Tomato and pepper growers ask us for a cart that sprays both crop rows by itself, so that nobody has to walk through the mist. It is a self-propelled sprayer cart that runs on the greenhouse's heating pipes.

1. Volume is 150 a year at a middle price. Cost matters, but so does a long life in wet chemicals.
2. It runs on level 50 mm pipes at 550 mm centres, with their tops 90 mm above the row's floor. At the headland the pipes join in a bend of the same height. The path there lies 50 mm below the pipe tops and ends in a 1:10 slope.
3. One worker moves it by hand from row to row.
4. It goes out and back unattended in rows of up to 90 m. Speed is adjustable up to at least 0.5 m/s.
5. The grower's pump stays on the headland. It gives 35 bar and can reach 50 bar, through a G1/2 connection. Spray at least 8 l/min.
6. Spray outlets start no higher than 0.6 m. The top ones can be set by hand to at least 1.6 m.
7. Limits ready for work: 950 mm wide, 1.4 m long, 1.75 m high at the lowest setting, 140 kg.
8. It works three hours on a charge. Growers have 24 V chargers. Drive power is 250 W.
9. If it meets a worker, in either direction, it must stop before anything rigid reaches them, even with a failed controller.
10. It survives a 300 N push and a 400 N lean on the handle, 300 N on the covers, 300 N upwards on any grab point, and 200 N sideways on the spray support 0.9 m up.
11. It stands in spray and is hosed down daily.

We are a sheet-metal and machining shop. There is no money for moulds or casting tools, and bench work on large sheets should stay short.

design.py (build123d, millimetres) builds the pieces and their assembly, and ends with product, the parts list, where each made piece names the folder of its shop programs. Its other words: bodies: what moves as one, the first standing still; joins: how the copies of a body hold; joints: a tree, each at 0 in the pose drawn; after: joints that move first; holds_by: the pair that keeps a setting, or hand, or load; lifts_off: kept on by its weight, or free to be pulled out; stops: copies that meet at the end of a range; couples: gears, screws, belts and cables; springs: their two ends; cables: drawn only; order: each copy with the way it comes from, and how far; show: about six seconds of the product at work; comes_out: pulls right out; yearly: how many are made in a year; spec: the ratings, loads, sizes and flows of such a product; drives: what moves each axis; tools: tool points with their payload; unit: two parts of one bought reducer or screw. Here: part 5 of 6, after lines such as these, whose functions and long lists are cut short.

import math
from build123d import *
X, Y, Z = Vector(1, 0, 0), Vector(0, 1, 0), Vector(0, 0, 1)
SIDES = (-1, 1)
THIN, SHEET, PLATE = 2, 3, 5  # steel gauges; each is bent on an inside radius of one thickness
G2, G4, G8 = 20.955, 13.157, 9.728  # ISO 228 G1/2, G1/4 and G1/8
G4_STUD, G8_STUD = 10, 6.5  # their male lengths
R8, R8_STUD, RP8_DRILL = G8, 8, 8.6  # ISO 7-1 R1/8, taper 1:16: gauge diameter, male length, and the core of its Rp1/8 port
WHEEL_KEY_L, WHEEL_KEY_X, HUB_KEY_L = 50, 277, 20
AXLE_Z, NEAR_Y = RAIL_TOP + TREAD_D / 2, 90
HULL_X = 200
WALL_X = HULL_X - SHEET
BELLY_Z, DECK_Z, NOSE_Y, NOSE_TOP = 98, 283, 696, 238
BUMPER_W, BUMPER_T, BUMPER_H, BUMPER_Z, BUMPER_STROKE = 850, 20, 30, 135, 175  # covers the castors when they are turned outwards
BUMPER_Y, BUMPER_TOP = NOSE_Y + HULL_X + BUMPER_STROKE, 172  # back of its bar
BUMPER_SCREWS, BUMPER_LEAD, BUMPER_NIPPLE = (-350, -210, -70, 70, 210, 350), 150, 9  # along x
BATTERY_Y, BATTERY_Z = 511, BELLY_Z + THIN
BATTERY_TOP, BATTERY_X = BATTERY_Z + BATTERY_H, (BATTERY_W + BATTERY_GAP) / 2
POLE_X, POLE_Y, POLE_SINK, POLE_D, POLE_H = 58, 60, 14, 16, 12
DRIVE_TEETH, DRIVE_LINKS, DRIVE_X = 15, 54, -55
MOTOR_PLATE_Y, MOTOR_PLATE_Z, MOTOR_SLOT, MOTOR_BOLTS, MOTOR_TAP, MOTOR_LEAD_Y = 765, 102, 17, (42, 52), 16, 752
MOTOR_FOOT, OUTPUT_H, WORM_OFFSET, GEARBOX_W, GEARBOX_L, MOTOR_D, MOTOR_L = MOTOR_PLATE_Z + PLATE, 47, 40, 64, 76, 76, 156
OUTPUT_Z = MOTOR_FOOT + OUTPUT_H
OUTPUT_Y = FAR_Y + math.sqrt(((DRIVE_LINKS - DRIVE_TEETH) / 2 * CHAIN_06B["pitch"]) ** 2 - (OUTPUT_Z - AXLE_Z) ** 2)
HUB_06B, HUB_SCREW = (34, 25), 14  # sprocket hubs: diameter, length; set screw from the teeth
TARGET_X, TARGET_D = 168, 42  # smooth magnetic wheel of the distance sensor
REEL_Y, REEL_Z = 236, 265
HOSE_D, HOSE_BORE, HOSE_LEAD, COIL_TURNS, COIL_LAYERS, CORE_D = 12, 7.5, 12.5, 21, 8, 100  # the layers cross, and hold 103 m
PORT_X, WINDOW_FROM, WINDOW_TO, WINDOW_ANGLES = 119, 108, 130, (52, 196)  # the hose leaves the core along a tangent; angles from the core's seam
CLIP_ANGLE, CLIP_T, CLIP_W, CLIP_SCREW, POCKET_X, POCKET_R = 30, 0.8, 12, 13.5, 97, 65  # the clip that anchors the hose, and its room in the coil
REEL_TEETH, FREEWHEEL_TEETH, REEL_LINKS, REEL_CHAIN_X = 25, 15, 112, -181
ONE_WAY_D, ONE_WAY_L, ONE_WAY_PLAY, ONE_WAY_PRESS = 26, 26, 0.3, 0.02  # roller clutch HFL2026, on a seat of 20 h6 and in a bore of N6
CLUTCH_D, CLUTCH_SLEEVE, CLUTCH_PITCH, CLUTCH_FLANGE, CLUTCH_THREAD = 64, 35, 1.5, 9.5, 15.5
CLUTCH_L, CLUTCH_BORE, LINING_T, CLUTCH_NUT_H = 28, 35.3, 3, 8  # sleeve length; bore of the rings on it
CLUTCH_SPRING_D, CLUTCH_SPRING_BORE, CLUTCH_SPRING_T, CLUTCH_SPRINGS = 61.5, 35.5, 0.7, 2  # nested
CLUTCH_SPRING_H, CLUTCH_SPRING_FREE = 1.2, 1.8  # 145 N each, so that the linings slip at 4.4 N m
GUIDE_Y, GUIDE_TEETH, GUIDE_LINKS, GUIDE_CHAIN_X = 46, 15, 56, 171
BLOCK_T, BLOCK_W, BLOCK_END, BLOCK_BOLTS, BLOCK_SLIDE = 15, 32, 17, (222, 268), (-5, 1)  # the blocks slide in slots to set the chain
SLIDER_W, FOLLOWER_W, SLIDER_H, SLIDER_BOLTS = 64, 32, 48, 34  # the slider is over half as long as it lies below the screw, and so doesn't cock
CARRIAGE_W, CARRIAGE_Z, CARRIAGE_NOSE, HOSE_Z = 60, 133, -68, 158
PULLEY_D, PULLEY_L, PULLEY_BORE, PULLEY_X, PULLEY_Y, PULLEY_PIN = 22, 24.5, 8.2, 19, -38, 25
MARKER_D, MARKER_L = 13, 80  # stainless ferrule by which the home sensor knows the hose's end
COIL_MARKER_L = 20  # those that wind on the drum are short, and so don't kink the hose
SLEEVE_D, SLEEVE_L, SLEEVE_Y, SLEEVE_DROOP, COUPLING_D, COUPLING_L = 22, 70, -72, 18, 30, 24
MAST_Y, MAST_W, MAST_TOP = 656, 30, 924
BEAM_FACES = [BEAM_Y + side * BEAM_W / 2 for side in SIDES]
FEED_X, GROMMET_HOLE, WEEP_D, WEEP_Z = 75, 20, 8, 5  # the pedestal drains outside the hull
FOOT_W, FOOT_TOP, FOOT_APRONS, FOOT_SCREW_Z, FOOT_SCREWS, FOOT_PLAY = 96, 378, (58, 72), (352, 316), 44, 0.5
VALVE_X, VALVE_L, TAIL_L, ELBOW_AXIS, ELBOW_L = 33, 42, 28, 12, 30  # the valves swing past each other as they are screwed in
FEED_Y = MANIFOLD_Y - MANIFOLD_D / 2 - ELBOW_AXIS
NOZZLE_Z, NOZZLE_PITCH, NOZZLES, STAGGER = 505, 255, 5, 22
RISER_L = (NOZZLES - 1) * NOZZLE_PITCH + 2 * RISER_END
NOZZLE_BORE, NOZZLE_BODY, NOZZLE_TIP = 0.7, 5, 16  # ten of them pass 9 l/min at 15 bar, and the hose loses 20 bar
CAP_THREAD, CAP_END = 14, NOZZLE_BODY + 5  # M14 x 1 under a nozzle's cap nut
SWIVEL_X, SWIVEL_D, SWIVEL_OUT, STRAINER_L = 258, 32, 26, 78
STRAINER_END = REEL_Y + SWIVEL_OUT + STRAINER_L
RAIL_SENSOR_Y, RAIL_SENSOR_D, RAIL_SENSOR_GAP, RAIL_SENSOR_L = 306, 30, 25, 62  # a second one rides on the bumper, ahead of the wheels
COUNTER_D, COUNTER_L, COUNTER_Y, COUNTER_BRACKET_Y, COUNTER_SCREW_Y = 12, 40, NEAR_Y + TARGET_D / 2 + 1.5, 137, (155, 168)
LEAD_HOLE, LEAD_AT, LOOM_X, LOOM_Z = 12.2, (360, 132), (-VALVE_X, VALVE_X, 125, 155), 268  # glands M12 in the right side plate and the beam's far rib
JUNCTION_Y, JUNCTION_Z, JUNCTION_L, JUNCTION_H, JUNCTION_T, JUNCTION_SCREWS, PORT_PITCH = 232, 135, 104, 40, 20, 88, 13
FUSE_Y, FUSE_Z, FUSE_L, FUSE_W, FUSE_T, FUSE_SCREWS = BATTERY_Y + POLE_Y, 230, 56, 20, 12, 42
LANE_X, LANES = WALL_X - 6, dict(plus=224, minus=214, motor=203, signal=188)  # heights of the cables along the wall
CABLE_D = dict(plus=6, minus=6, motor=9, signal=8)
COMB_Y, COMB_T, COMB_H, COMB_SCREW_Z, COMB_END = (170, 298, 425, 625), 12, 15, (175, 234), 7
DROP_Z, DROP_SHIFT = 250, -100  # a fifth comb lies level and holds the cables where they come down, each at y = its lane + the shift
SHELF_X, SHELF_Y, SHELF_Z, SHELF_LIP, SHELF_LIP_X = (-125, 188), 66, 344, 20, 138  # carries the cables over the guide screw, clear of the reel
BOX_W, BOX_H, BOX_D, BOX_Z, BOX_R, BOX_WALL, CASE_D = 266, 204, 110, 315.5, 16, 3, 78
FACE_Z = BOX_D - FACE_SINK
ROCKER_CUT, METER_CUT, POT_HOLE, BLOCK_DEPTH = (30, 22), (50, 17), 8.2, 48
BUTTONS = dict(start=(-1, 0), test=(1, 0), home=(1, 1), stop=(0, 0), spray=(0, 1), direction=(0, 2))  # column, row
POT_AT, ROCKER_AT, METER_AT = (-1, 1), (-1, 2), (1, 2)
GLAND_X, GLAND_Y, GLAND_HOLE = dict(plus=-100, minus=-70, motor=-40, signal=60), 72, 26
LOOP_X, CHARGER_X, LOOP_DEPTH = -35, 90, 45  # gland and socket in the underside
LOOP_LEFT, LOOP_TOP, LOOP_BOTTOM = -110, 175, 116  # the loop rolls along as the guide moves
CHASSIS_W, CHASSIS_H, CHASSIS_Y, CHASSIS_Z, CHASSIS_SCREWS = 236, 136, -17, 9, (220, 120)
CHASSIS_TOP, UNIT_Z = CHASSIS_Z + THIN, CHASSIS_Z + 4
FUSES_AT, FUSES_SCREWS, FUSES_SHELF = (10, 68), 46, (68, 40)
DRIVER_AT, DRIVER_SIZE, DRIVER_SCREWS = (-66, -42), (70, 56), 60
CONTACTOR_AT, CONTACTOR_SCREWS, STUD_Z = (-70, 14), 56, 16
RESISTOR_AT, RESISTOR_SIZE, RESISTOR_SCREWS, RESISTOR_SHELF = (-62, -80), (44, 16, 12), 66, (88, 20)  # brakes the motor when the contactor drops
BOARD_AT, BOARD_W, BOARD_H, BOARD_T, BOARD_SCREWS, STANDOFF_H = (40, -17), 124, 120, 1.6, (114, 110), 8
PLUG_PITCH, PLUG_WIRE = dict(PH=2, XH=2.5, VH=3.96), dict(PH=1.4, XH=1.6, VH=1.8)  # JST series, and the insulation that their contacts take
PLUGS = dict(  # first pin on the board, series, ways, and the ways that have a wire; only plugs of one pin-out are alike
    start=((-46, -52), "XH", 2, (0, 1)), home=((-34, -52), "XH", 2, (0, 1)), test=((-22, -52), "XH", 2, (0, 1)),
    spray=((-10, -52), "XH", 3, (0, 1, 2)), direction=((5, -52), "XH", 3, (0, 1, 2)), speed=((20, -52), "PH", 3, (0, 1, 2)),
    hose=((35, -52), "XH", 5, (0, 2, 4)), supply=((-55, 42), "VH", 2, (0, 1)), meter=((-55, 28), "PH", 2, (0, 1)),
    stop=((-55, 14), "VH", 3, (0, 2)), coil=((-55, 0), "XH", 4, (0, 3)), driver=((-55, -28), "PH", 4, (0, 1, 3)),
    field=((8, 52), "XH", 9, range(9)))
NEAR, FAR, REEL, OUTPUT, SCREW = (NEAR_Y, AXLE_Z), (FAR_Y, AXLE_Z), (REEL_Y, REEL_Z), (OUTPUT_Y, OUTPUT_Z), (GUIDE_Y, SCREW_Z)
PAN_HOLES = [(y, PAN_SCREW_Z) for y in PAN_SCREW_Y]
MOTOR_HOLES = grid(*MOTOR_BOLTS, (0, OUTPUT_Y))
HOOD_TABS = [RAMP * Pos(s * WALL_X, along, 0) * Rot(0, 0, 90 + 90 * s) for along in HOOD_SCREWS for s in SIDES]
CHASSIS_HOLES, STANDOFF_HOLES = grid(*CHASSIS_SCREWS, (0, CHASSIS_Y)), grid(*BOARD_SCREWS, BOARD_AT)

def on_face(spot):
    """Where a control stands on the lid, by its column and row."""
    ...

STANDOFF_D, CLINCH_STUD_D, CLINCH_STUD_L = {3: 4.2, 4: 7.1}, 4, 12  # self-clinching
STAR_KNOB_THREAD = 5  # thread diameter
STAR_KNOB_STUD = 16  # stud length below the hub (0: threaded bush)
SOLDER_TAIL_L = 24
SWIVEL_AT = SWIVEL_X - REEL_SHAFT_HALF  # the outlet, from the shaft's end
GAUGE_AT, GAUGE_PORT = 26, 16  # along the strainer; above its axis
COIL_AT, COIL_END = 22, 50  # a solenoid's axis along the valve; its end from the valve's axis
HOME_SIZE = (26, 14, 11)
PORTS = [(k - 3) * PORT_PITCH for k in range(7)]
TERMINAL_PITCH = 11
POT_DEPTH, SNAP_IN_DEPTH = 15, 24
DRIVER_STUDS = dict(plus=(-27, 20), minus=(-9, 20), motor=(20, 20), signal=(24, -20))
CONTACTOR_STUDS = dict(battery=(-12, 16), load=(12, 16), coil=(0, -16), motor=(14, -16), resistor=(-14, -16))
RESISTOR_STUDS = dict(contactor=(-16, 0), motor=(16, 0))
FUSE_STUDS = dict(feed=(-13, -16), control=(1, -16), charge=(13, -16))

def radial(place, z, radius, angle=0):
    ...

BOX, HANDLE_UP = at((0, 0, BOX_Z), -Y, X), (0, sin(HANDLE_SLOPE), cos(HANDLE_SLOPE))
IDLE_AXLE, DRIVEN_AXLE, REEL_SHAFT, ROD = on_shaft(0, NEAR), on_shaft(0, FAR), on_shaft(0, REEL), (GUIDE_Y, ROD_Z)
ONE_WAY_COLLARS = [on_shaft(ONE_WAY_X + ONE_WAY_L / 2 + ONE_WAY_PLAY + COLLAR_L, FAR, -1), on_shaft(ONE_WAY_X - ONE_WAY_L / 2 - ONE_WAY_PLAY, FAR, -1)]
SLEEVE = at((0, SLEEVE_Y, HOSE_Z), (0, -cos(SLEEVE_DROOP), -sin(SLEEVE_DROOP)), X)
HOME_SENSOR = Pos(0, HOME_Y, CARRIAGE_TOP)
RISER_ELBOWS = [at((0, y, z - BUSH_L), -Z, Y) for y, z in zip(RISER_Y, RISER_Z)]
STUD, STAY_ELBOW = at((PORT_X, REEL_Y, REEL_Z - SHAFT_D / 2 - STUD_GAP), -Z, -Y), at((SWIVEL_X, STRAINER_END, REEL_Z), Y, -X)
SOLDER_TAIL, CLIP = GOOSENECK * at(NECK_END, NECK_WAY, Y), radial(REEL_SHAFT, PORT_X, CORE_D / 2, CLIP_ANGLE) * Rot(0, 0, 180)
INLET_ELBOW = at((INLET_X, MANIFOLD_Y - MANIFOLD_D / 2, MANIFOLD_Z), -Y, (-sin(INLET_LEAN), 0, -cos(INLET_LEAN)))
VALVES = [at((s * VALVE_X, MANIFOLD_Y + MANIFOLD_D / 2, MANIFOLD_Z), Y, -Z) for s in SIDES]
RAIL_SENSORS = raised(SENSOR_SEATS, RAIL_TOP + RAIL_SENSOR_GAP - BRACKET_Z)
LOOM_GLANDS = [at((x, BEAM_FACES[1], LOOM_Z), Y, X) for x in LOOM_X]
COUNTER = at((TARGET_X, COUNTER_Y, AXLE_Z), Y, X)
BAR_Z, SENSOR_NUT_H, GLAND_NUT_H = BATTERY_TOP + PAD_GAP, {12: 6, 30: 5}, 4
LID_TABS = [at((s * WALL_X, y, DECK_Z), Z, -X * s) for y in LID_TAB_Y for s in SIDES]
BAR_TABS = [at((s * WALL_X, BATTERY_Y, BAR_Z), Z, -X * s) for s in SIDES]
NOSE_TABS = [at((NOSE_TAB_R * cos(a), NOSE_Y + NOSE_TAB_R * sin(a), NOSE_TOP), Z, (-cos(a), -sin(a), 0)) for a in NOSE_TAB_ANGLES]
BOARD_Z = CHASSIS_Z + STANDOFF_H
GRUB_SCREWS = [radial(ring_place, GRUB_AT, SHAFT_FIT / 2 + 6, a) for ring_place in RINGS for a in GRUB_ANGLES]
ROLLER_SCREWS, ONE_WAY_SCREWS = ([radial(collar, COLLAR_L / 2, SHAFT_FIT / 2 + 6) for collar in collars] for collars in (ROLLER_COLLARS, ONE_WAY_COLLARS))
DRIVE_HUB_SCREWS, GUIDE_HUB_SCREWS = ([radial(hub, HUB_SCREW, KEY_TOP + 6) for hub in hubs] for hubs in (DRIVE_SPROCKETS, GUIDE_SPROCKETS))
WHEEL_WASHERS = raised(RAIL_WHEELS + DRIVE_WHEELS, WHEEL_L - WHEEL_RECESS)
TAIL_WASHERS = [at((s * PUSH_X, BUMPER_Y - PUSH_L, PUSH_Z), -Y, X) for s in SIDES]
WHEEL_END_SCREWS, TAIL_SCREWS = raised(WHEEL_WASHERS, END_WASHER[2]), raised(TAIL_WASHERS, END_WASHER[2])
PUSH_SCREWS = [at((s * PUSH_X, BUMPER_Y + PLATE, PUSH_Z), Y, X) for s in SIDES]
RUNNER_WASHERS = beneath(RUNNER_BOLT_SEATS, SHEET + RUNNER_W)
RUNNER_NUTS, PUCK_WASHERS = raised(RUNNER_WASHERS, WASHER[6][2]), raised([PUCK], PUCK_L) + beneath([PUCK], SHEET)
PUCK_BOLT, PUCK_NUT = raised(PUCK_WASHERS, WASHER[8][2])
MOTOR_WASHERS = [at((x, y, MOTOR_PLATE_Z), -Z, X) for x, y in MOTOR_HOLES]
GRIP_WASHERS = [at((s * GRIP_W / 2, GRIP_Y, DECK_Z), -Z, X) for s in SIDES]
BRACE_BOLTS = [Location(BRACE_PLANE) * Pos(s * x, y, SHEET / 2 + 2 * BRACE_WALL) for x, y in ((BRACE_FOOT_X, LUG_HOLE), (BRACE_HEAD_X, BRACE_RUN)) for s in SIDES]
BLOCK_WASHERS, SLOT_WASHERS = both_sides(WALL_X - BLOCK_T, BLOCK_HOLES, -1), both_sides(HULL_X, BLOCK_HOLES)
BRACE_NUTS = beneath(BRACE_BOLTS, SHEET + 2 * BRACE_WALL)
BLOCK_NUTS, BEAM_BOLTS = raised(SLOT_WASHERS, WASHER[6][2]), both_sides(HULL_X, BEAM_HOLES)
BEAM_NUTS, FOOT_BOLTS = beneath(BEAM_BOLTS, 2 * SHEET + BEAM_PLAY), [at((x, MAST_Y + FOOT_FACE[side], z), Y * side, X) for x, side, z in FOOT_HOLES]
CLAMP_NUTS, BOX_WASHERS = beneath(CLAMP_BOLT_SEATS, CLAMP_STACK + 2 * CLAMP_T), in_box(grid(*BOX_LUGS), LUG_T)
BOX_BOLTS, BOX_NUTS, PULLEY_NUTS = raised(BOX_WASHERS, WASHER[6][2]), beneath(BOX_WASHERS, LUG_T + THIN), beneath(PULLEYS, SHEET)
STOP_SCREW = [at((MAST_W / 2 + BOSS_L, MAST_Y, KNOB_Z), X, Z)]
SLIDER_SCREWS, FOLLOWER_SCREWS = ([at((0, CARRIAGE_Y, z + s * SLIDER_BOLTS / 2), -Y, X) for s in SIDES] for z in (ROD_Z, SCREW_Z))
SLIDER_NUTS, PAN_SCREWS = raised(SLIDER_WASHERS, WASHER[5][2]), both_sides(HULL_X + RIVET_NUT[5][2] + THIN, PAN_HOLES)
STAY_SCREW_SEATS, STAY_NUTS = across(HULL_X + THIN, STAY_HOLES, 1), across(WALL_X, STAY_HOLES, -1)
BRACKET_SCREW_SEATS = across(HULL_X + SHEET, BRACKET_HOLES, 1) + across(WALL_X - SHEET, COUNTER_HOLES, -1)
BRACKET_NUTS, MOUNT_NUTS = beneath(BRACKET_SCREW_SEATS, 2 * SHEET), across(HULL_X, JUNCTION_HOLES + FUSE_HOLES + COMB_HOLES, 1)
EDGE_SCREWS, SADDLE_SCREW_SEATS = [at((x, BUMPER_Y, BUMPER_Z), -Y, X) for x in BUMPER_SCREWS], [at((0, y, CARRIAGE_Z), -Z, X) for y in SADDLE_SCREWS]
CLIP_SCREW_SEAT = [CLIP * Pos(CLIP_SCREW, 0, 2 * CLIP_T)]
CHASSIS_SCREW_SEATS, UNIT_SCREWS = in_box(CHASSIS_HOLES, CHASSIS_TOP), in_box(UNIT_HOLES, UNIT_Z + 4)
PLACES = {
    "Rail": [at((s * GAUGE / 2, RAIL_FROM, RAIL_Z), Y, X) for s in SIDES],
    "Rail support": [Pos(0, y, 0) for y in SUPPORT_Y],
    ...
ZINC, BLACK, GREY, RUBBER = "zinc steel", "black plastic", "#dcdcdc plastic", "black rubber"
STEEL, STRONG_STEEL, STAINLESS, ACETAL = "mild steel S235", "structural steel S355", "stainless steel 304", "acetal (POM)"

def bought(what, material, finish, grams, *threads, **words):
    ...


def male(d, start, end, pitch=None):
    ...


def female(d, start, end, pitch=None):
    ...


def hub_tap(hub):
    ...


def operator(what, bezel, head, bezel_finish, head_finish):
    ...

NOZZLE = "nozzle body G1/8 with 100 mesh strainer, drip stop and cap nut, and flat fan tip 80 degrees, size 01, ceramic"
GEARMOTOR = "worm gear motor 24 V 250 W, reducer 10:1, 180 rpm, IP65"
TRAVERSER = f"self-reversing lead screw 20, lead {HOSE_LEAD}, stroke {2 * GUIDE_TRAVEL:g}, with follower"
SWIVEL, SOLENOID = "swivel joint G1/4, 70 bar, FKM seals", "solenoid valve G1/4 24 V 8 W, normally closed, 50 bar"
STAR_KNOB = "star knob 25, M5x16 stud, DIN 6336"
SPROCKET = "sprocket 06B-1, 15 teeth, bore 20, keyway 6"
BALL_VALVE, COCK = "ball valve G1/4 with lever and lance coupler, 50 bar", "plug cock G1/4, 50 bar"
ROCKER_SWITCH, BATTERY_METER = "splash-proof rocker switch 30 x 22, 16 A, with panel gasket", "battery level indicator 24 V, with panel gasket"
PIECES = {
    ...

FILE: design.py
    "Gearmotor": bought(GEARMOTOR, "aluminium A380", "#3a3d42 paint", 5200,
                        *[female(8, (-OUTPUT_H, y - OUTPUT_Y, x), (MOTOR_TAP - OUTPUT_H, y - OUTPUT_Y, x)) for x, y in MOTOR_HOLES]),
    "Gearmotor shaft": bought(GEARMOTOR, "steel C45", "steel", 200),
    "Drive sprocket": bought(SPROCKET, "steel C45", "steel", 140, hub_tap(HUB_06B)),
    "Counter wheel": bought(f"magnetic pulse wheel {TARGET_D}, 16 pole pairs, bore 20, keyway 6", "aluminium 6061-T6", "black aluminium", 80, hub_tap([TARGET_D])),
    "Freewheel": bought(f"sprocket 06B-1, 15 teeth, bored {ONE_WAY_D} N6", "steel C45", "blackened steel", 100),
    "Roller clutch": bought("drawn cup roller clutch with bearing HFL2026, 20 x 26 x 26, 45 N m", "bearing steel 100Cr6", "bright steel", 30),
    "Guide sprocket": bought(SPROCKET, "steel C45", "steel", 140, hub_tap(HUB_06B)),
    "Drive chain": bought(f"roller chain 06B-1, simplex, {DRIVE_LINKS} pitches", "steel", "grey steel", 210),
    "Reel chain": bought(f"roller chain 06B-1, simplex, {REEL_LINKS} pitches", "steel", "grey steel", 435),
    "Guide chain": bought(f"roller chain 06B-1, simplex, {GUIDE_LINKS} pitches", "steel", "grey steel", 220),
    # Two short markers wind into the coil: 2 m before home, where the cart slows to a creep, and three turns from the clip, where it stops going out
    "Hose coil": bought(f"braided spray hose 7.5 x 12, 102 m, 50 bar, filled, with two markers {MARKER_D} x {COIL_MARKER_L}", "rubber NBR", "#f58220 plastic", 16000),
    "Hose marker": bought(f"crimp sleeve {MARKER_D} x {MARKER_L} for {HOSE_D} hose", STAINLESS, "stainless steel", 12),
    "Hose clip": bought(f"P-clip {HOSE_D}, band {CLIP_W} wide, M5", STAINLESS, "stainless steel", 6),
    "Disc spring": bought(f"disc spring, bearing preload series, {CLUTCH_SPRING_D} x {CLUTCH_SPRING_BORE} x {CLUTCH_SPRING_T}, free height {CLUTCH_SPRING_FREE}", "spring steel", "blackened steel", 11),
    "Clutch nut": bought("self-locking slotted nut M35x1.5", "steel", "steel", 70, female(CLUTCH_SLEEVE, 0, CLUTCH_NUT_H, CLUTCH_PITCH)),
    # Every pipe thread is made up with anaerobic sealant, which also lets elbows, valves and nozzles be clocked; it is left undrawn
    "Shaft plug": bought("screw plug G1/4", "brass", "brass", 20, male(G4, 0, -8)),
    "Riser plug": bought("screw plug G1/8", "brass", "brass", 12, male(G8, 0, -8)),
    "Swivel spigot": bought(SWIVEL, STAINLESS, "stainless steel", 35, male(G4, 0, -G4_STUD)),
    "Swivel body": bought(SWIVEL, "brass", "brass", 170, female(G4, (SWIVEL_OUT, 0, SWIVEL_AT), (SWIVEL_OUT - 11, 0, SWIVEL_AT))),
    "Strainer": bought("line strainer G1/4, 100 mesh, 50 bar", "brass", "brass", 240, male(G4, 0, -G4_STUD), female(G4, STRAINER_L, STRAINER_L - 11),
                       female(G8, (GAUGE_PORT, 0, GAUGE_AT), (5, 0, GAUGE_AT))),
    "Pressure gauge": bought("pressure gauge 40, G1/8, 0 to 60 bar", STAINLESS, "stainless steel", 70, male(G8, 0, -8)),
    "Feed elbow": bought("hose elbow G1/4 with screwed ferrule for 7.5 hose", "brass", "brass", 60, male(G4, 0, -G4_STUD)),
    "Small elbow": bought("hose elbow G1/8 with screwed ferrule for 7.5 hose", "brass", "brass", 50, male(G8, 0, -G8_STUD)),
    "Hose tail": bought("hose tail G1/4 with screwed ferrule for 7.5 hose", "brass", "brass", 35, male(G4, 0, -G4_STUD)),
    "Solder tail": bought("hose tail with solder socket 8 and screwed ferrule for 7.5 hose", "brass", "brass", 30),
    "Stud coupling": bought("male stud coupling R1/8 taper, DIN 3852-2 form C, for 8 tube, with cutting ring and nut, 100 bar", STAINLESS, "stainless steel", 28,
                            {**male(R8, 0, -R8_STUD), "taper": "1:16"}),
    "Stay grommet": bought("rubber grommet for a 30 mm hole, 30 x 24, 2 mm panel", "rubber EPDM", RUBBER, 4, flexible=True),
    "Grommet": bought("rubber grommet for a 20 mm hole, 20 x 15, 3 mm panel", "rubber EPDM", RUBBER, 2, flexible=True),
    "Lead gland": {"bought": "GLAND M12", "finish": BLACK},
    "Lead gland nut": bought("gland lock nut M12x1.5", "PA6", BLACK, 1, female(12, 0, GLAND_NUT_H, 1.5)),
    "Reversing screw": bought(TRAVERSER, "steel C45", "steel", 880),
    "Follower": bought(TRAVERSER, "aluminium 6061-T6", "aluminium", 130,
                       *[female(5, (s * SLIDER_BOLTS / 2, -BLOCK_W / 2, 0), (s * SLIDER_BOLTS / 2, 12 - BLOCK_W / 2, 0)) for s in SIDES]),
    "Shoulder screw": bought(f"shoulder screw ISO 7379, 8 x {PULLEY_PIN}, M6", STAINLESS, "stainless steel", 17, male(6, -1, -11)),
    "Hose sleeve": bought(f"hose bend protector {HOSE_D} x {SLEEVE_L}", "rubber EPDM", RUBBER, 20),
    "Hose coupling": bought("hose coupling with union nut G1/2 and ferrule", "brass", "brass", 60, female(G2, COUPLING_L, 12)),
    "Home sensor": bought("inductive sensor 24 V, flat block, 8 mm on all metals, IP67", "PBT-GF30", "#8a8d90 plastic", 15),
    "Star knob": bought(STAR_KNOB, "PA6-GF30", BLACK, 4.5),
    "Knob stud": bought(STAR_KNOB, "steel", ZINC, 4.1, male(STAR_KNOB_THREAD, 0, -STAR_KNOB_STUD)),
    "Nozzle body": bought(NOZZLE, "brass", "brass", 18, male(G8, 0, -G8_STUD), male(CAP_THREAD, NOZZLE_BODY, CAP_END, 1)),
    "Nozzle": bought(NOZZLE, "brass", "brass", 10, female(CAP_THREAD, NOZZLE_BODY + 0.5, CAP_END, 1)),
    "Solenoid valve": bought(SOLENOID, "brass", "brass", 170, male(G4, 0, -G4_STUD), female(G4, VALVE_L, VALVE_L - 11)),
    "Solenoid coil": bought(SOLENOID, "PA6-GF30", BLACK, 110),
    "Ball valve": bought(BALL_VALVE, "brass", "#8a5a48 paint", 140, male(G4, 0, -G4_STUD)),
    "Valve lever": bought(BALL_VALVE, STAINLESS, "#f26a21 plastic", 30),
    "Drain cock": bought(COCK, "brass", "brass", 95, male(G4, 0, -G4_STUD)),
    "Cock key": bought(COCK, "brass", "brass", 20),
    "Safety edge": bought(f"safety edge {BUMPER_T} x {BUMPER_H} x {BUMPER_W} with a chain of opening contacts, 24 V 1 A", "rubber EPDM", RUBBER, 500,
                          *[female(5, (x, 0, 0), (x, 10, 0)) for x in BUMPER_SCREWS]),
    "Rail sensor": bought("inductive sensor M30x1.5, 40 mm, 24 V, IP67", "brass", "nickel", 150, male(RAIL_SENSOR_D, 1, RAIL_SENSOR_L - 5, 1.5)),
    "Counter": bought("Hall sensor M12x1, 24 V, IP67", "brass", "nickel", 25, male(COUNTER_D, 1, COUNTER_L - 5, 1)),
    "Sensor nut M30": bought("sensor nut M30x1.5", "brass", "nickel", 17, female(RAIL_SENSOR_D, 0, SENSOR_NUT_H[30], 1.5)),
    "Sensor nut M12": {"bought": "ISO4035 M12x1"},
    "Junction box": bought("sensor distribution box, 6 keyed ports, IP67", "PA6-GF30", "#e0c020 plastic", 130),
    "Fuse holder": bought("sealed fuse holder with 30 A fuse", "PA6-GF30", BLACK, 35),
    "Box case": bought(f"wall enclosure {BOX_W} x {BOX_H} x {BOX_D}, IP65, with brass inserts M4", "ABS", GREY, 420,
                       *[female(4, (x, y, CHASSIS_Z), (x, y, CHASSIS_Z - 7.5)) for x, y in CHASSIS_HOLES]),
    "Box lid": bought(f"latched lid with gasket {BOX_W} x {BOX_H}", "ABS", GREY, 260),
    "Gland": {"bought": "GLAND M16", "finish": BLACK},
    "Gland nut": bought("gland lock nut M16x1.5", "PA6", BLACK, 2, female(16, 0, GLAND_NUT_H, 1.5)),
    "Charge socket": bought("circular socket 16, 2 shrouded female contacts, 7 A, with cap, for the charger", "zinc", "nickel", 14, male(16, 0, -14, 1.5)),
    "Board standoff": {"bought": f"STANDOFF M3x{STANDOFF_H}"},
    "Unit standoff": {"bought": f"STANDOFF M4x{UNIT_Z - CHASSIS_Z}"},
    "Resistor stud": {"bought": f"STUD M{CLINCH_STUD_D}x{CLINCH_STUD_L}"},
    "Motor driver": bought("reversing PWM motor driver 24 V 30 A with ramps and current limit", "aluminium 6063-T6", "black aluminium", 140),
    "Contactor": bought("DC contactor 50 A with one NO and one NC main contact, break before make, coil 24 V 4 W", "PA6-GF30", BLACK, 160),
    "Braking resistor": bought("wirewound braking resistor 0.68 ohm 25 W, 250 J a pulse, aluminium case, screw terminals", "aluminium 6063-T6", "aluminium", 30),
    "Fuse block": bought("two-way blade fuse block with 3 A and 7.5 A fuses", "PA6-GF30", BLACK, 25),
    "Contact block": bought("contact block 10 A with fixing ring, 22 mm", "PA6", "#777b80 plastic", 24, female(22, 0, -12, 1.5)),
    **operator("push button head 22 mm, green", "Start bezel", "Start button", "chrome", "#1f9d55 plastic"),
    **operator("push button head 22 mm, amber", "Test bezel", "Test button", "chrome", "#d9a520 plastic"),
    **operator("push button head 22 mm, yellow", "Home bezel", "Home button", "#f2c418 plastic", "#f2c418 plastic"),
    **operator("emergency stop head 22 mm, mushroom 40, latching", "Stop bezel", "Stop button", "chrome", "#ee1c2e plastic"),
    **operator("selector switch head 22 mm, three detents", "Selector bezel", "Selector handle", "chrome", BLACK),
    "Potentiometer": bought("potentiometer 10k, sealed, knurled shaft 6", "zinc", "steel", 20, male(8, 0, 5, 0.75)),
    "Potentiometer nut": bought("panel nut M8x0.75", "brass", "nickel", 1, female(8, 0, 2, 0.75)),
    "Speed knob": bought("push-on pointer knob 27 for a knurled shaft 6", "ABS", BLACK, 6),
    "Power switch": bought(ROCKER_SWITCH, "PA6", "#4a4648 plastic", 14),
    "Power rocker": bought(ROCKER_SWITCH, "PC", "#b0203a plastic", 2),
    "Battery meter": bought(BATTERY_METER, "ABS", "#2c3034 plastic", 30),
    "Meter window": bought(BATTERY_METER, "PC", "#3f6b5c plastic", 1),
    "Foot shim": bought(f"shim DIN 988, 6 x 12 x {FOOT_PLAY}, or as thick as the gap", "steel", "steel", 0.3),
    "End washer": bought("mudguard washer 8.4 x 30 x 1.5", STAINLESS, "stainless steel", 8),
    "Wheel key": bought(f"parallel key DIN 6885 A 6 x 6 x {WHEEL_KEY_L}", "steel C45", "steel", 14),
    "Hub key": bought(f"parallel key DIN 6885 A 6 x 6 x {HUB_KEY_L}", "steel C45", "steel", 5),
}


# ---------------------------------------------------------------- order of assembly
def chosen(piece, where=None):
    """Names and places of a piece's copies: all, those on the shaft at where = (y, z), or those in a list of places or numbers."""
    found = [(k, f"{piece}-{k}", place) for k, place in enumerate(PLACES[piece], 1)]
    if isinstance(where, tuple):
        return [(name, place) for _, name, place in found if math.dist(where, (place.position.Y, place.position.Z)) < 50]
    return [(name, place) for k, name, place in found if where is None or any(w is place or isinstance(w, int) and w == k for w in where)]


def copies(*pieces, where=None):
    return [name for piece in pieces for name, _ in chosen(piece, where)]


def put(piece, travel, where=None, way=None, mates=(), before=()):
    """Steps for a piece's copies. Each comes along its own z, or from way, after the moves before; mates are the other parts of its unit."""
    steps = {}
    for name, place in chosen(piece, where):
        side = tuple(round(v, 4) + 0 for v in (way or place.z_axis.direction))
        steps.setdefault(side, []).extend([name, *(name.replace(piece, mate) for mate in mates)])
    if before:
        return [{"put": names, "path": [[v * travel for v in side], *map(list, before)]} for side, names in steps.items()]
    return [{"put": names, "from": list(side), "travel": travel} for side, names in steps.items()]


def first(*names):
    return [{"put": list(names)}]


def group(name, *steps):
    return [{"group": name, "steps": sum(steps, [])}]


def join_in(name, way, travel):
    return [{"put": [f"@{name}"], "from": list(way), "travel": travel}]


def closed(piece, how):
    return [{"put": copies(piece), "in_place": how}]


def hung(axis):
    """An axle's two flange bearings are slid on from outside, bolted and locked."""
    return put("Axle housing", 130, axis, mates=["Axle ring"]) + put("Washer M8", 20, axis) + put("Lock nut M8", 20, axis) + put("Set screw M5x4", 10, axis)


def riser_steps(k):
    stations = list(range(k * NOZZLES + 1, (k + 1) * NOZZLES + 1))
    return group(f"riser {k + 1}", first(f"Riser-{k + 1}"), put("Nozzle holder", RISER_L, stations), put("Riser bush", 15, [k + 1, k + 3]),
                 put("Nozzle body", 15, stations, mates=["Nozzle"]), put("Riser plug", 15, [k + 1]), put("Small elbow", 15, [RISER_ELBOWS[k]]))


SUBASSEMBLIES = [
    *group("frame", first("Sill-1"), put("Post", 30), put("Near panel", 30), put("Cable shelf", 70, way=Y),
           put("Post cap", 20), put("Handle", 30), put("Brace lug", 30, way=Y),
           put("Left side", 40, way=Y), put("Battery tray", 30, way=X), put("Right side", 40, way=X), put("Battery stop", 30, way=Z), put("Sill", 30, [2], Y),
           put("Far castor arm", 30, way=-Z), put("Nose", 60, way=Y), put("Motor plate", 30, way=-Z), put("Tab", 30), put("Castor arm", 30, way=-Z)),
    *group("guide", first("Reversing screw-1", "Follower-1"), put("Hub key", 10, SCREW), put("Guide sprocket", 60, SCREW, X), put("Set screw M6x6", 10, SCREW),
           put("Guide block", 30, [1]), put("Guide rod", 30, way=X), put("Guide slider", 250, way=X), put("Guide block", 30, [2]), put("Guide carriage", 30, way=-Y),
           put("Cap screw M5x12", 15, FOLLOWER_SCREWS), put("Cap screw M5x45", 50), put("Washer M5", 15), put("Lock nut M5", 15, SLIDER_NUTS)),
    *group("idle axle", first("Idle axle-1"), put("Hose roller", 460), put("Collar", 210, NEAR), put("Set screw M6x6", 10, ROLLER_SCREWS), put("Hub key", 10, NEAR),
           put("Counter wheel", 160), put("Set screw M6x8", 15, NEAR)),
    *group("freewheel", first("Freewheel-1"), put("Roller clutch", 30)),
    *group("driven axle", first("Driven axle-1"), put("Hub key", 10, FAR), put("Drive sprocket", 400, FAR, X), put("Set screw M6x6", 10, DRIVE_HUB_SCREWS[:1]),
           put("Collar", 180, ONE_WAY_COLLARS[:1]), join_in("freewheel", -X, 170), put("Collar", 140, ONE_WAY_COLLARS[1:]), put("Set screw M6x6", 10, ONE_WAY_SCREWS)),
    *[step for k in (1, 2) for step in group(f"drive wheel {k}", first(f"Drive wheel-{k}"), put("Tyre", 50, [k], X * SIDES[2 - k]))],
    *group("gearmotor", first("Gearmotor-1", "Gearmotor shaft-1"), put("Hub key", 10, OUTPUT), put("Drive sprocket", 40, OUTPUT), put("Set screw M6x6", 15, OUTPUT)),
    *group("drum", first("Reel core-1"), put("Clip boss", 40, way=X), put("Reel flange", 30), put("Reel hub", 20)),
    *group("gooseneck", first("Gooseneck-1"), put("Solder tail", 12)),
    *group("clutch", first("Clutch hub-1"), put("Clutch lining", 40, [1]), put("Clutch bush", 40), put("Reel sprocket", 40), put("Clutch lining", 40, [2]), put("Pressure plate", 40),
           put("Disc spring", 40, [1]), put("Disc spring", 40, [2]), put("Clutch nut", 30)),
    *group("reel", first("Reel shaft-1"), put("Hub key", 10, REEL), join_in("drum", X, 400), put("Set screw M6x8", 15, [1], before=[X * -100]),
           put("Set screw M6x8", 15, [2], before=[X * 100]), put("Stud coupling", 60), join_in("gooseneck", -Z, 60), put("Hose clip", 20), put("Button screw M5x12", 15, CLIP_SCREW_SEAT),
           join_in("clutch", -X, 100), put("Set screw M5x10", 25), put("Guide sprocket", 80, REEL), put("Set screw M6x6", 10, GUIDE_HUB_SCREWS[:1])),
    *group("pedestal", first("Beam-1"), put("Pedestal", 30), put("Grommet", 10, [2]), put("Rivet nut M6", 15), put("Lead gland", 15, LOOM_GLANDS),
           put("Lead gland nut", 10, [2, 3, 4, 5]), put("Lid seal", 10)),
    *group("bumper", first("Bumper bar-1"), put("Safety edge", 20, way=Y), put("Cap screw M5x12", 15, EDGE_SCREWS), put("Rail sensor bracket", 20, [2], -Y), put("Button screw M5x8", 12),
           put("Rail sensor", 45, [2]), put("Sensor nut M30", 40, [3, 4])),
    *group("mast", first("Mast foot-1"), put("Mast", 30), put("Mast boss", 15), put("Apex plate", 40, way=-Y), put("Manifold", 30, way=Y)),
    *riser_steps(0),
    *riser_steps(1),
    *group("boom", first("Sliding tube-1"), put("Mast plug", 20), put("Clamp plate", 20, [1]), put("Bolt M6x100", 110), put("Clamp shell", 80, [1], Y), join_in("riser 1", Y, 80),
           put("Clamp shell", 80, [2], Y), put("Clamp shell", 80, [3], Y), join_in("riser 2", Y, 80), put("Clamp shell", 80, [4], Y), put("Clamp plate", 20, [2]),
           put("Lock nut M6", 20, CLAMP_NUTS)),
    *group("chassis", first("Mounting plate-1"), put("Board standoff", 10, way=Y), put("Unit standoff", 10, way=Y), put("Resistor stud", 15, way=Y),
           put("Braking resistor", 20), put("Lock nut M4", 15), put("Control board", 20), put("Pan screw M3x6", 10),
           put("Motor driver", 20), put("Contactor", 20), put("Fuse block", 20), put("Pan screw M4x8", 35, UNIT_SCREWS)),
    *group("lid", first("Box lid-1"), put("Legend plate", 10), *[put(f"{name} bezel", 25, mates=[f"{name} button"]) for name in ("Start", "Test", "Home", "Stop")],
           put("Selector bezel", 25, mates=["Selector handle"]), put("Contact block", 40, way=Y), put("Potentiometer", 40, way=Y), put("Potentiometer nut", 20), put("Speed knob", 20),
           put("Power switch", 30, mates=["Power rocker"]), put("Battery meter", 30, mates=["Meter window"])),
    *group("box", first("Box case-1"), put("Gland", 15), put("Charge socket", 20), put("Gland nut", 12), join_in("chassis", -Y, 90), put("Pan screw M4x8", 15, CHASSIS_SCREW_SEATS),
           join_in("lid", -Y, 50)),
    *group("battery lid", first("Battery lid-1"), put("Grip", 20), put("Washer M8", 10, GRIP_WASHERS), put("Bolt M8x16", 20)),
    *group("hood", first("Hood-1"), put("Left cheek", 20, way=-Z), put("Right cheek", 20, way=-Z)),
    *group("stay", first("Swivel stay-1"), put("Stay grommet", 10)),
    *group("battery bar", first("Battery bar-1"), put("Battery pad", 10, way=-Z)),
]
FINAL_ASSEMBLY = group(
    "cart", first("@frame"), put("Sill plug", 15), put("Rivet nut M5", 15),
    [{"put": ["@guide"], "path": [[0, 145, 0], [0, 0, 340]]}], put("Washer M6", 10, BLOCK_WASHERS, before=[Y * 100]), put("Bolt M6x30", 35, before=[Y * 100]),
    put("Washer M6", 15, SLOT_WASHERS), put("Lock nut M6", 15, BLOCK_NUTS),
    put("Guide roller", 35), put("Shoulder screw", 45), put("Lock nut M6", 15, PULLEY_NUTS), put("Home sensor", 15), put("Cap screw M3x16", 20),
    put("Hose saddle", 20, way=Z), put("Cap screw M5x12", 15, SADDLE_SCREW_SEATS),
    join_in("box", -Y, 40), put("Washer M6", 10, BOX_WASHERS), put("Bolt M6x16", 20, BOX_BOLTS), put("Lock nut M6", 100, BOX_NUTS, before=[Z * 250]), put("Hood seal", 15),
    put("Bolt M8x25", 45, NEAR, before=[Y * 40, Z * 400]), put("Bolt M8x25", 30, FAR, before=[Z * 400]), put("Bolt M10x30", 60),
    put("Counter bracket", 20, way=-X), put("Rail sensor bracket", 20, [1], X), put("Button screw M5x16", 20, BRACKET_SCREW_SEATS), put("Lock nut M5", 50, BRACKET_NUTS[:2], before=[Z * 300]),
    put("Lock nut M5", 15, BRACKET_NUTS[2:]),
    put("Counter", 45), put("Sensor nut M12", 30), put("Rail sensor", 45, [1]), put("Sensor nut M30", 40, [1, 2]),
    join_in("idle axle", -Z, 110), hung(NEAR), join_in("driven axle", -Z, 110), hung(FAR),
    put("Bumper block", 15, [1, 2], -X), put("Bumper block", 15, [3, 4], X), put("Bolt M6x55", 60, before=[Z * 200]), put("Washer M6", 15, RUNNER_WASHERS), put("Lock nut M6", 15, RUNNER_NUTS),
    put("Wheel spacer", 90), put("Wheel key", 10), put("Rail wheel", 80), join_in("drive wheel 1", -X, 80), join_in("drive wheel 2", X, 80),
    put("End washer", 15, WHEEL_WASHERS), put("Button screw M8x16", 20, WHEEL_END_SCREWS), put("Set screw M8x16", 20),
    put("Castor head", 40, way=-Z, mates=["Castor fork", "Castor wheel"]), put("Lock nut M12", 25),
    put("Bumper rod", 200), put("End washer", 10, TAIL_WASHERS), put("Button screw M8x16", 20, TAIL_SCREWS), put("Bumper spring", 380), join_in("bumper", Y, 110),
    put("Button screw M8x20", 25, PUSH_SCREWS),
    [{"put": ["@gearmotor"], "path": [[0, -30, 0], [0, 0, 190]]}], put("Washer M8", 10, MOTOR_WASHERS), put("Bolt M8x20", 25), closed("Drive chain", "opened"),
    put("Junction box", 20), put("Button screw M5x30", 35), put("Fuse holder", 60), put("Cable comb", 45, way=-X, before=[Y * 20, Z * 300]), put("Button screw M5x25", 50, before=[Z * 300]),

    put("Lock nut M5", 150, MOUNT_NUTS[:2]), put("Lock nut M5", 12, MOUNT_NUTS[2:], before=[Z * 300]),
    put("Lead gland", 15, [1]), put("Lead gland nut", 40, [1], before=[Z * 300]), put("Grommet", 10, [1]),
    put("Chain tensioner", 40), put("Washer M8", 15, PUCK_WASHERS), put("Bolt M8x40", 45), put("Lock nut M8", 20, [PUCK_NUT]),
    join_in("reel", Z, 400), put("Bearing housing", 130, mates=["Bearing ring"]), put("Washer M10", 20), put("Lock nut M10", 20), put("Set screw M6x6", 10, GRUB_SCREWS),
    closed("Reel chain", "opened"), closed("Guide chain", "opened"),
    put("Shaft plug", 15), put("Swivel spigot", 20, mates=["Swivel body"]), put("Strainer", 15), put("Pressure gauge", 15), join_in("stay", Y, 20),
    put("Button screw M5x12", 15, STAY_SCREW_SEATS), put("Lock nut M5", 12, STAY_NUTS), put("Feed elbow", 15, [STAY_ELBOW]),
    join_in("pedestal", Z, 60), put("Bolt M6x16", 20, BEAM_BOLTS), put("Lock nut M6", 50, BEAM_NUTS, before=[Z * -25, Y * -120, Z * 100]),
    join_in("mast", Z, 90), put("Foot shim", 20, way=-Z),
    put("Bolt M6x16", 20, FOOT_BOLTS),
    put("Belly pan", 60, way=-Z), put("Button screw M5x16", 20, PAN_SCREWS),
    put("Brace", 50, [1], -X), put("Brace", 50, [2], X), put("Button screw M8x20", 25, BRACE_BOLTS), put("Lock nut M8", 18, BRACE_NUTS),
    put("Feed elbow", 15, [INLET_ELBOW]), put("Solenoid valve", 15, mates=["Solenoid coil"]), put("Hose tail", 15), put("Ball valve", 15, mates=["Valve lever"]),
    put("Drain cock", 15, mates=["Cock key"]), join_in("boom", Z, 570), put("Button screw M5x12", 15, STOP_SCREW), put("Star knob", 15, mates=["Knob stud"]),
    put("Battery", 200), join_in("battery bar", Z, 30), put("Button screw M6x12", 15), join_in("battery lid", Z, 25), put("Nose lid", 200, way=Y),
    closed("Hose coil", "wound"), put("Hose marker", 100, way=-Y), put("Hose sleeve", 40), put("Hose coupling", 30),
    [{"put": ["@hood"], "path": [[0, 170, 85], [450, 0, 0]]}], put("Button screw M6x8", 12))
ORDER = [*SUBASSEMBLIES, *FINAL_ASSEMBLY, *first(*copies("Rail support", "Landing")), *put("Rail", 60, way=Z), *put("Return bend", 60), *put("End post", 30), *join_in("cart", Z, 100)]

# ---------------------------------------------------------------- bodies and joins
ON_SHAFTS = ("Rail wheel", "Drive wheel", "Tyre", "Wheel spacer", "End washer", "Button screw M8x16", "Wheel key", "Hub key", "Collar", "Bearing ring", "Axle ring",
             "Drive sprocket", "Counter wheel", "Guide sprocket", "Set screw M8x16", "Set screw M6x8", "Set screw M6x6", "Set screw M5x10", "Set screw M5x4")
MOVING = {
    "idle axle": copies("Idle axle") + copies(*ON_SHAFTS, where=NEAR),
    "driven axle": copies("Driven axle") + copies(*ON_SHAFTS, where=FAR),
    "motor shaft": copies("Gearmotor shaft") + copies(*ON_SHAFTS, where=OUTPUT),
    "guide screw": copies("Reversing screw") + copies(*ON_SHAFTS, where=SCREW),
    "reel": copies("Reel shaft", "Reel core", "Reel flange", "Reel hub", "Hose coil", "Clutch hub", "Clutch lining", "Clutch bush", "Pressure plate", "Disc spring",
                   "Clutch nut", "Shaft plug", "Swivel spigot", "Stud coupling", "Gooseneck", "Solder tail", "Clip boss", "Hose clip")
    + copies(*ON_SHAFTS, where=REEL) + copies("Button screw M5x12", where=CLIP_SCREW_SEAT),
    "freewheel": copies("Freewheel", "Roller clutch"),
    "slip clutch": copies("Reel sprocket"),
    "hose roller": copies("Hose roller"),
    "guide": copies("Guide carriage", "Follower", "Guide slider", "Shoulder screw", "Home sensor", "Cap screw M3x16", "Cap screw M5x45", "Washer M5", "Hose saddle", "Hose marker",
                    "Hose sleeve", "Hose coupling") + copies("Cap screw M5x12", "Lock nut M6", "Lock nut M5", where=FOLLOWER_SCREWS + SADDLE_SCREW_SEATS + PULLEY_NUTS + SLIDER_NUTS),
    "bumper": copies("Bumper bar", "Bumper rod", "Safety edge", "Button screw M5x8") + copies("Rail sensor bracket", "Rail sensor", where=[2]) + copies("Sensor nut M30", where=[3, 4])
    + copies("Cap screw M5x12", "Button screw M8x20", "Button screw M8x16", "End washer", where=EDGE_SCREWS + PUSH_SCREWS + TAIL_SCREWS + TAIL_WASHERS),
    "boom": copies("Sliding tube", "Mast plug", "Clamp plate", "Clamp shell", "Bolt M6x100", "Riser", "Nozzle holder", "Nozzle body", "Nozzle", "Riser bush", "Riser plug",
                   "Small elbow") + copies("Lock nut M6", where=CLAMP_NUTS),
    "knob": copies("Star knob", "Knob stud"),
    "lever": copies("Valve lever"),
    "cock key": copies("Cock key"),
    **{f"guide roller {k}": [f"Guide roller-{k}"] for k in (1, 2)},
    **{f"castor {part} {k}": [f"Castor {part}-{k}"] for k in (1, 2, 3, 4) for part in ("fork", "wheel")},
}
TRACK = copies("Rail support", "Rail", "Return bend", "Landing", "End post")
CART = [name for name in copies(*PLACES) if name not in TRACK + sum(MOVING.values(), [])]


def joined(how, *pairs):
    """Each pair is a copy, or a list of copies, and what they are joined to: one copy for all, or one each."""
    lists = [[[p] if isinstance(p, str) else p for p in pair] for pair in pairs]
    return [[a, b[k % len(b)], how] for these, b in lists for k, a in enumerate(these)]


SIDE_PLATES = ["Left side-1", "Right side-1"]
JOINS = [
    # MIG fillets and stitches; the manifold with stainless filler
    *joined("weld", (copies("Post"), "Sill-1"), (copies("Post", "Cable shelf") + ["Sill-1"], "Near panel-1"), (copies("Post cap", "Brace lug") + SIDE_PLATES, copies("Post")),
            (copies("Post cap"), "Handle-1"), (SIDE_PLATES, "Sill-1"), (SIDE_PLATES, "Sill-2"), (SIDE_PLATES + copies("Battery stop"), "Battery tray-1"),
            (SIDE_PLATES + ["Motor plate-1"] + copies("Tab", where=NOSE_TABS), "Nose-1"), (copies("Tab", where=LID_TABS + BAR_TABS + HOOD_TABS), SIDE_PLATES),
            (copies("Castor arm"), "Sill-1"), (copies("Far castor arm"), "Sill-2"), ("Pedestal-1", "Beam-1"), (["Mast-1", "Manifold-1"], "Mast foot-1"),
            (copies("Mast boss", "Apex plate"), "Mast-1"), (copies("Reel flange", "Clip boss"), "Reel core-1"), (copies("Reel hub"), copies("Reel flange")),
            (copies("Left cheek", "Right cheek"), "Hood-1")),
    # Their necks are folded behind the sheet with a pulling tool
    *joined("stake", (copies("Rivet nut M5"), ["Left side-1"] * len(PAN_HOLES) + ["Right side-1"] * len(PAN_HOLES)), (copies("Rivet nut M6"), "Pedestal-1")),
    # Silver-brazed by torch
    *joined("solder", (copies("Nozzle holder"), ["Riser-1"] * NOZZLES + ["Riser-2"] * NOZZLES), (copies("Riser bush"), copies("Riser")), ("Solder tail-1", "Gooseneck-1")),
    *joined("press", (copies("Sill plug"), ["Sill-1", "Sill-1", "Sill-2", "Sill-2"]), ("Mast plug-1", "Sliding tube-1"),
            (copies("Board standoff", "Unit standoff", "Resistor stud"), "Mounting plate-1"), ("Speed knob-1", "Potentiometer-1"), ("Stay grommet-1", "Strainer-1"), ("Roller clutch-1", "Freewheel-1")),
    *joined("snap", (copies("Grommet"), ["Right side-1", "Beam-1"]), ("Stay grommet-1", "Swivel stay-1"),
            (["Box case-1", "Power switch-1", "Battery meter-1"], "Box lid-1")),
    *joined("glue", (copies("Battery pad"), "Battery bar-1"), (copies("Lid seal"), "Beam-1"), ("Hood seal-1", "Near panel-1")),  # self-adhesive
    *joined("glue", (copies("Tyre"), copies("Drive wheel"))),  # polyurethane adhesive
    *joined("crimp", ("Stud coupling-1", "Gooseneck-1")),  # its cutting ring
    *joined("crimp", ("Hose coupling-1", "Hose sleeve-1")),  # the ferrule grips the hose inside the sleeve too
    *joined("rests", *[(copies("Rail"), support) for support in copies("Rail support")]),
    *joined("weld", ("End post-1", "Rail support-3"), (copies("Rail"), "Return bend-1")),
    *joined("rests", ("Return bend-1", "Landing-1")),
]


# ---------------------------------------------------------------- hoses and cables
def run(d, finish, *corners, bodies=("cart",), radius=None):
    """A cable by the corners of its way, which it rounds; bodies names what carries each corner, the last name standing for the rest."""
    points, radius = [Vector(corner) for corner in corners], radius or 3.2 * d
    ways = [(b - a).normalized() for a, b in zip(points, points[1:])]
    through = [(0, points[0], ways[0])]
    for k, (into, onward) in enumerate(zip(ways, ways[1:]), 1):
        reach = radius * math.tan(math.radians(into.get_angle(onward) / 2))
        through += [(k, points[k] - into * reach, into), (k, points[k] + onward * reach, onward)]
    through.append((len(ways), points[-1], ways[-1]))
    return {"d": d, "finish": finish, "through": [[bodies[min(k, len(bodies) - 1)], [round(v, 2) for v in p], [round(v, 3) for v in way]] for k, p, way in through]}


def point(place, x=0, y=0, z=0):
    return (place * Pos(x, y, z)).position


def stud(unit_at, spot, shift=0):
    return unit_at[0] + spot[0] + shift, unit_at[1] + spot[1], UNIT_Z + STUD_Z


def pin(plug, k):
    """Where a plug's wire k meets the board."""
    (x, y), series, _, wired = PLUGS[plug]
    return BOARD_AT[0] + x + wired[k] * PLUG_PITCH[series], BOARD_AT[1] + y, BOARD_Z + BOARD_T


def cores(plug):
    return len(PLUGS[plug][3])


def core_d(plug):
    return PLUG_WIRE[PLUGS[plug][1]]


def terminal(spot, shift, depth):
    x, y = on_face(spot)
    return x + shift, y, FACE_Z - depth


def wire(start, end, finish, d, level=44):
    """In the box, from terminal to terminal."""
    return run(d, finish, *[point(BOX, *p) for p in (start, (*start[:2], level), (*end[:2], level), end)])


def lid_wire(start, end, finish, d, k):
    """From behind a control on the lid, by way of the right wall, so that the lid swings open like a door."""
    side, spread = CHASSIS_W / 2, 2 * k - 2
    return run(d, finish, *[point(BOX, *p) for p in (start, (*start[:2], 54), (side, start[1] + spread, 54), (side, end[1] + spread, 46), (*end[:2], 46), end)])


def trunk_line(name, terminal_at, level, *rest):
    """From a stud in the box through its gland, along the shelf, and down through the level comb to its lane on the right side plate."""
    gland, drop, lying = (GLAND_X[name], GLAND_Y), LANES[name] + DROP_SHIFT, (SHELF_LANES[name], SHELF_Z + THIN + CABLE_D[name] / 2)
    inside = [terminal_at, (*terminal_at[:2], level), (*gland, level)] if terminal_at else [(*gland, 8)]
    return run(CABLE_D[name], CABLE_FINISH[name], *[point(BOX, *p) for p in (*inside, (*gland, -SHELF_LANES["plus"]))], (gland[0] + 45, *lying), (SHELF_LIP_X + 12, *lying),
               (LANE_X, drop, lying[1]), (LANE_X, drop, LANES[name]), *rest)


def port(k, z=JUNCTION_Z + JUNCTION_H / 2 + 6, x=WALL_X - JUNCTION_T / 2):
    return x, JUNCTION_Y + PORTS[k], z


def pole(battery, side, y=0, z=POLE_H / 2):
    return Vector(battery * BATTERY_X + side * POLE_X, BATTERY_Y + POLE_Y + y, BATTERY_TOP - POLE_SINK + z)


def into_lane(k, lane):
    """From a port of the distribution box into one of the four places in the signal lane."""
    return port(k), port(k, LEAD_LEVEL[lane // 2], LEAD_X[lane % 2])


def to_loom_gland(k, lane):
    """From a port along the signal lane, under the feed hose, and out through a gland in the beam's far rib."""
    x, z, y = LEAD_X[lane % 2], LEAD_LEVEL[lane // 2], COMB_Y[-1] + 22 + 5 * k
    over_motor = [(MOTOR_D / 2, y, LOOM_Z)] if LOOM_X[k] < 0 else []
    return *into_lane(2 + k, lane), (x, y, z), (LOOM_X[-1], y, z), *over_motor, (LOOM_X[k], y, LOOM_Z)


def to_rail_sensor(k):
    """The last corners of a rail sensor's lead."""
    return point(RAIL_SENSORS[k], z=RAIL_SENSOR_L + 16), point(RAIL_SENSORS[k], z=RAIL_SENSOR_L)


def valve_lead(k):
    end = point(VALVES[k], COIL_END, 0, COIL_AT)
    return run(LEAD_D, RUBBER, *to_loom_gland(k, 2 + k), (end.X, end.Y, LOOM_Z), end)


def bumper_lead(k, x, *end):
    """A spiral lead that closes up as the bumper is pushed in; it is drawn straight."""
    corners = [*to_loom_gland(2 + k, k), (LOOM_X[2 + k], BEAM_FACES[1] + 40, LOOM_Z), (x, BEAM_FACES[1] + 75, LOOM_Z - 12), (x, NOSE_Y + HULL_X, BUMPER_TOP + 18)]
    return run(LEAD_D, RUBBER, *corners, *end, bodies=["cart"] * (len(corners) - 1) + ["bumper"])


def on_core(angle, radius, x):
    """A point of the hose's first turn and its direction, by the angle from the core's seam."""
    place = radial(REEL_SHAFT, x, radius, angle)
    return ["reel", [round(v, 2) for v in place.position], [round(v, 3) for v in place.y_axis.direction]]


def riser_hose(k, side):
    start, end, x = point(VALVES[k], z=VALVE_L + TAIL_L), point(RISER_ELBOWS[k], ELBOW_L, 0, ELBOW_AXIS), 7 * side
    near, far = MAST_Y + 155, MAST_Y + 250
    return run(HOSE_D, FEED_HOSE, start, (x, far, start.Z), (x, far, 600), (x, near, 600), (x, near, end.Z), end, bodies=["cart"] * 4 + ["boom"], radius=45)


SPRAY_HOSE, FEED_HOSE, RED_WIRE, BLUE_WIRE = "#f58220 plastic", "#f2b81c plastic", "red plastic", "blue plastic"
CABLE_FINISH = dict(plus=RED_WIRE, minus=BLACK, motor=RUBBER, signal="grey plastic")
SHELF_LANES = dict(plus=58, minus=51, motor=43, signal=34)
LEAD_D, LEAD_X, LEAD_LEVEL = 4.5, (LANE_X - 3, LANE_X + 2.5), (LANES["signal"] - 2.8, LANES["signal"] + 2.8)
FEED_LANE = (WALL_X - 23, LANES["motor"])  # x, z
BATTERY_STUD, LOAD_STUD = (stud(CONTACTOR_AT, CONTACTOR_STUDS[name]) for name in ("battery", "load"))
MINUS_STUD, CHARGER_END = stud(DRIVER_AT, DRIVER_STUDS["minus"]), (CHARGER_X, 14 + BOX_WALL - BOX_H / 2, LOOP_DEPTH)
MOTOR_STUDS, BRAKE_WIRE_D = [stud(DRIVER_AT, DRIVER_STUDS["motor"], 4 * s) for s in SIDES], 3.6
FEED_STUD, CONTROL_STUD, CHARGE_STUD = (stud(FUSES_AT, spot) for spot in FUSE_STUDS.values())
OVER_BATTERY = (BATTERY_Y + POLE_Y + 21, BATTERY_TOP - POLE_SINK + 8)  # y, z
HOME_LEAD, TAIL_END = point(HOME_SENSOR, -HOME_SIZE[0] / 2, 0, 6), point(SOLDER_TAIL, z=SOLDER_TAIL_L)
FIRST_TURN = CORE_D / 2 + HOSE_D / 2

HOSES = [
    run(HOSE_D, SPRAY_HOSE, (0, 170, 136), (0, GUIDE_Y + 24, HOSE_Z), point(SLEEVE), point(SLEEVE, z=SLEEVE_L), bodies=["cart", "guide"]),
    {"d": HOSE_D, "finish": SPRAY_HOSE, "through": [["reel", [round(v, 2) for v in TAIL_END], [round(v, 3) for v in SOLDER_TAIL.z_axis.direction]],
                                                    on_core(CLIP_ANGLE, FIRST_TURN + CLIP_T, PORT_X),
                                                    *[on_core(CLIP_ANGLE - 45 * k, FIRST_TURN, PORT_X - (PORT_X - POCKET_X - HOSE_D / 2) * k / 4) for k in (1, 2, 3, 4)]]},
    run(HOSE_D, FEED_HOSE, point(STAY_ELBOW, ELBOW_L, 0, ELBOW_AXIS), (FEED_LANE[0], STRAINER_END + ELBOW_AXIS, REEL_Z), (FEED_LANE[0], 470, FEED_LANE[1]),
        (FEED_LANE[0], FEED_Y, FEED_LANE[1]), (FEED_X, FEED_Y, FEED_LANE[1]), point(INLET_ELBOW, ELBOW_L + 14, 0, ELBOW_AXIS), point(INLET_ELBOW, ELBOW_L, 0, ELBOW_AXIS)),
    *[riser_hose(k, side) for k, side in enumerate(SIDES)],
]
HARNESS = [
    run(CABLE_D["plus"], RED_WIRE, (WALL_X - FUSE_T, FUSE_Y, FUSE_Z), pole(1, 1) + X * 20, pole(1, 1) + X * POLE_D / 2),
    run(CABLE_D["plus"], RED_WIRE, pole(1, -1) - X * POLE_D / 2, pole(-1, 1) + X * POLE_D / 2),
    trunk_line("plus", BATTERY_STUD, 49, (LANE_X, FUSE_Y - FUSE_L / 2, LANES["plus"])),
    trunk_line("minus", MINUS_STUD, 54, (LANE_X, BATTERY_Y, LANES["minus"]), (FEED_LANE[0], OVER_BATTERY[0], LANES["minus"] + 2), (FEED_LANE[0], *OVER_BATTERY),
               (pole(-1, -1).X + 40, *OVER_BATTERY), pole(-1, -1, POLE_D / 2)),
    trunk_line("motor", stud(DRIVER_AT, DRIVER_STUDS["motor"]), 58, (LANE_X, NOSE_Y + 12, LANES["motor"]), (120, MOTOR_LEAD_Y, OUTPUT_Z + WORM_OFFSET),
               (MOTOR_D / 2 + 10, MOTOR_LEAD_Y, OUTPUT_Z + WORM_OFFSET)),
    trunk_line("signal", None, 0, port(0, LANES["signal"], LANE_X), port(0)),
    run(LEAD_D, RUBBER, point(COUNTER, z=COUNTER_L), point(COUNTER, z=COUNTER_L + 15), point(COUNTER, z=COUNTER_L + 15) + Z * 58, port(1, AXLE_Z + 58), port(1)),
    *[valve_lead(k) for k in (0, 1)],
    bumper_lead(0, 195, (BUMPER_LEAD, BUMPER_Y - 50, BUMPER_Z), (BUMPER_LEAD, BUMPER_Y - 3, BUMPER_Z)),
    bumper_lead(1, 245, *to_rail_sensor(1)),
    run(LEAD_D, RUBBER, port(6), port(6, LANES["signal"]), (port(6)[0], COMB_Y[1] + 25, LANES["signal"]), (WALL_X - 30, *LEAD_AT), (HULL_X + 48, *LEAD_AT),
        (HULL_X + 48, LEAD_AT[0] - 15, to_rail_sensor(0)[0].Z), *to_rail_sensor(0)),
    run(5, RUBBER, *[point(BOX, *p) for p in (pin("hose", 1), (*pin("hose", 1)[:2], LOOP_DEPTH), (LOOP_X, pin("hose", 1)[1], LOOP_DEPTH))], (LOOP_X, -LOOP_DEPTH, LOOP_TOP),
        (LOOP_LEFT, -LOOP_DEPTH, LOOP_TOP), (LOOP_LEFT, -LOOP_DEPTH, LOOP_BOTTOM), (HOME_LEAD.X - 50, -LOOP_DEPTH, LOOP_BOTTOM), HOME_LEAD - X * 22, HOME_LEAD, bodies=["cart"] * 5 + ["guide"]),
]
BOX_WIRES = [
    wire(LOAD_STUD, stud(DRIVER_AT, DRIVER_STUDS["plus"]), RED_WIRE, CABLE_D["plus"], 49),
    wire(BATTERY_STUD, FEED_STUD, RED_WIRE, CABLE_D["plus"], 49),
    wire(MOTOR_STUDS[1], stud(CONTACTOR_AT, CONTACTOR_STUDS["motor"]), BLACK, BRAKE_WIRE_D, 41),
    wire(stud(CONTACTOR_AT, CONTACTOR_STUDS["resistor"]), stud(RESISTOR_AT, RESISTOR_STUDS["contactor"]), BLACK, BRAKE_WIRE_D, 43),
    wire(stud(RESISTOR_AT, RESISTOR_STUDS["motor"]), MOTOR_STUDS[0], BLACK, BRAKE_WIRE_D, 50),
    *[lid_wire(terminal(ROCKER_AT, 16 * k - 8, SNAP_IN_DEPTH), end, RED_WIRE, core_d("supply"), k) for k, end in enumerate((CONTROL_STUD, pin("supply", 0)))],
    wire(MINUS_STUD, pin("supply", 1), BLACK, core_d("supply")),
    *[wire(stud(CONTACTOR_AT, CONTACTOR_STUDS["coil"], 6 * k - 3), pin("coil", k), BLUE_WIRE, core_d("coil")) for k in (0, 1)],
    *[wire(stud(DRIVER_AT, DRIVER_STUDS["signal"], 4 * k - 4), pin("driver", k), BLUE_WIRE, core_d("driver")) for k in (0, 1, 2)],
    *[lid_wire(terminal(spot, TERMINAL_PITCH * (2 * k / (cores(name) - 1) - 1), BLOCK_DEPTH), pin(name, k), BLUE_WIRE, core_d(name), k) for name, spot in BUTTONS.items() for k in range(cores(name))],
    *[lid_wire(terminal(POT_AT, 6 * k - 6, POT_DEPTH), pin("speed", k), BLUE_WIRE, core_d("speed"), k) for k in (0, 1, 2)],
    *[lid_wire(terminal(METER_AT, 16 * k - 8, SNAP_IN_DEPTH), pin("meter", k), finish, core_d("meter"), k) for k, finish in enumerate((RED_WIRE, BLACK))],
    *[wire((GLAND_X["signal"] + 2 * (k // 3 - 1), GLAND_Y + 2 * (k % 3 - 1), 8), pin("field", k), BLUE_WIRE, core_d("field"), 36) for k in range(cores("field"))],
    *[run(3, finish, *[point(BOX, *p) for p in ((CHARGER_X + s * 3, *CHARGER_END[1:]), (CHARGER_X + s * 3, s * 3 - 60, LOOP_DEPTH), (*end[:2], LOOP_DEPTH), end)])
      for s, finish, end in ((1, RED_WIRE, CHARGE_STUD), (-1, BLACK, MINUS_STUD))],
]


def hinge(name, on, origin, axis, **words):
    return {"name": name, "type": "hinge", "on": on, "moves": name, "at": list(origin), "axis": list(axis), **words}


def mouth(elbow):
    return point(elbow, ELBOW_L - 2, 0, ELBOW_AXIS)


def flow(inlet, outlet, bore, **valves):
    return {"of": "water", "bar": 30, "in": list(inlet), "out": list(outlet), "bore": bore, **valves}


AXLE_TORQUE, AXLE_RPM = 9, 180  # N m: 1.33 at the motor times 10, less a third that is lost in worm and chain

product = {
    "name": "Greenhouse pipe-rail sprayer cart",
    "yearly": 150,
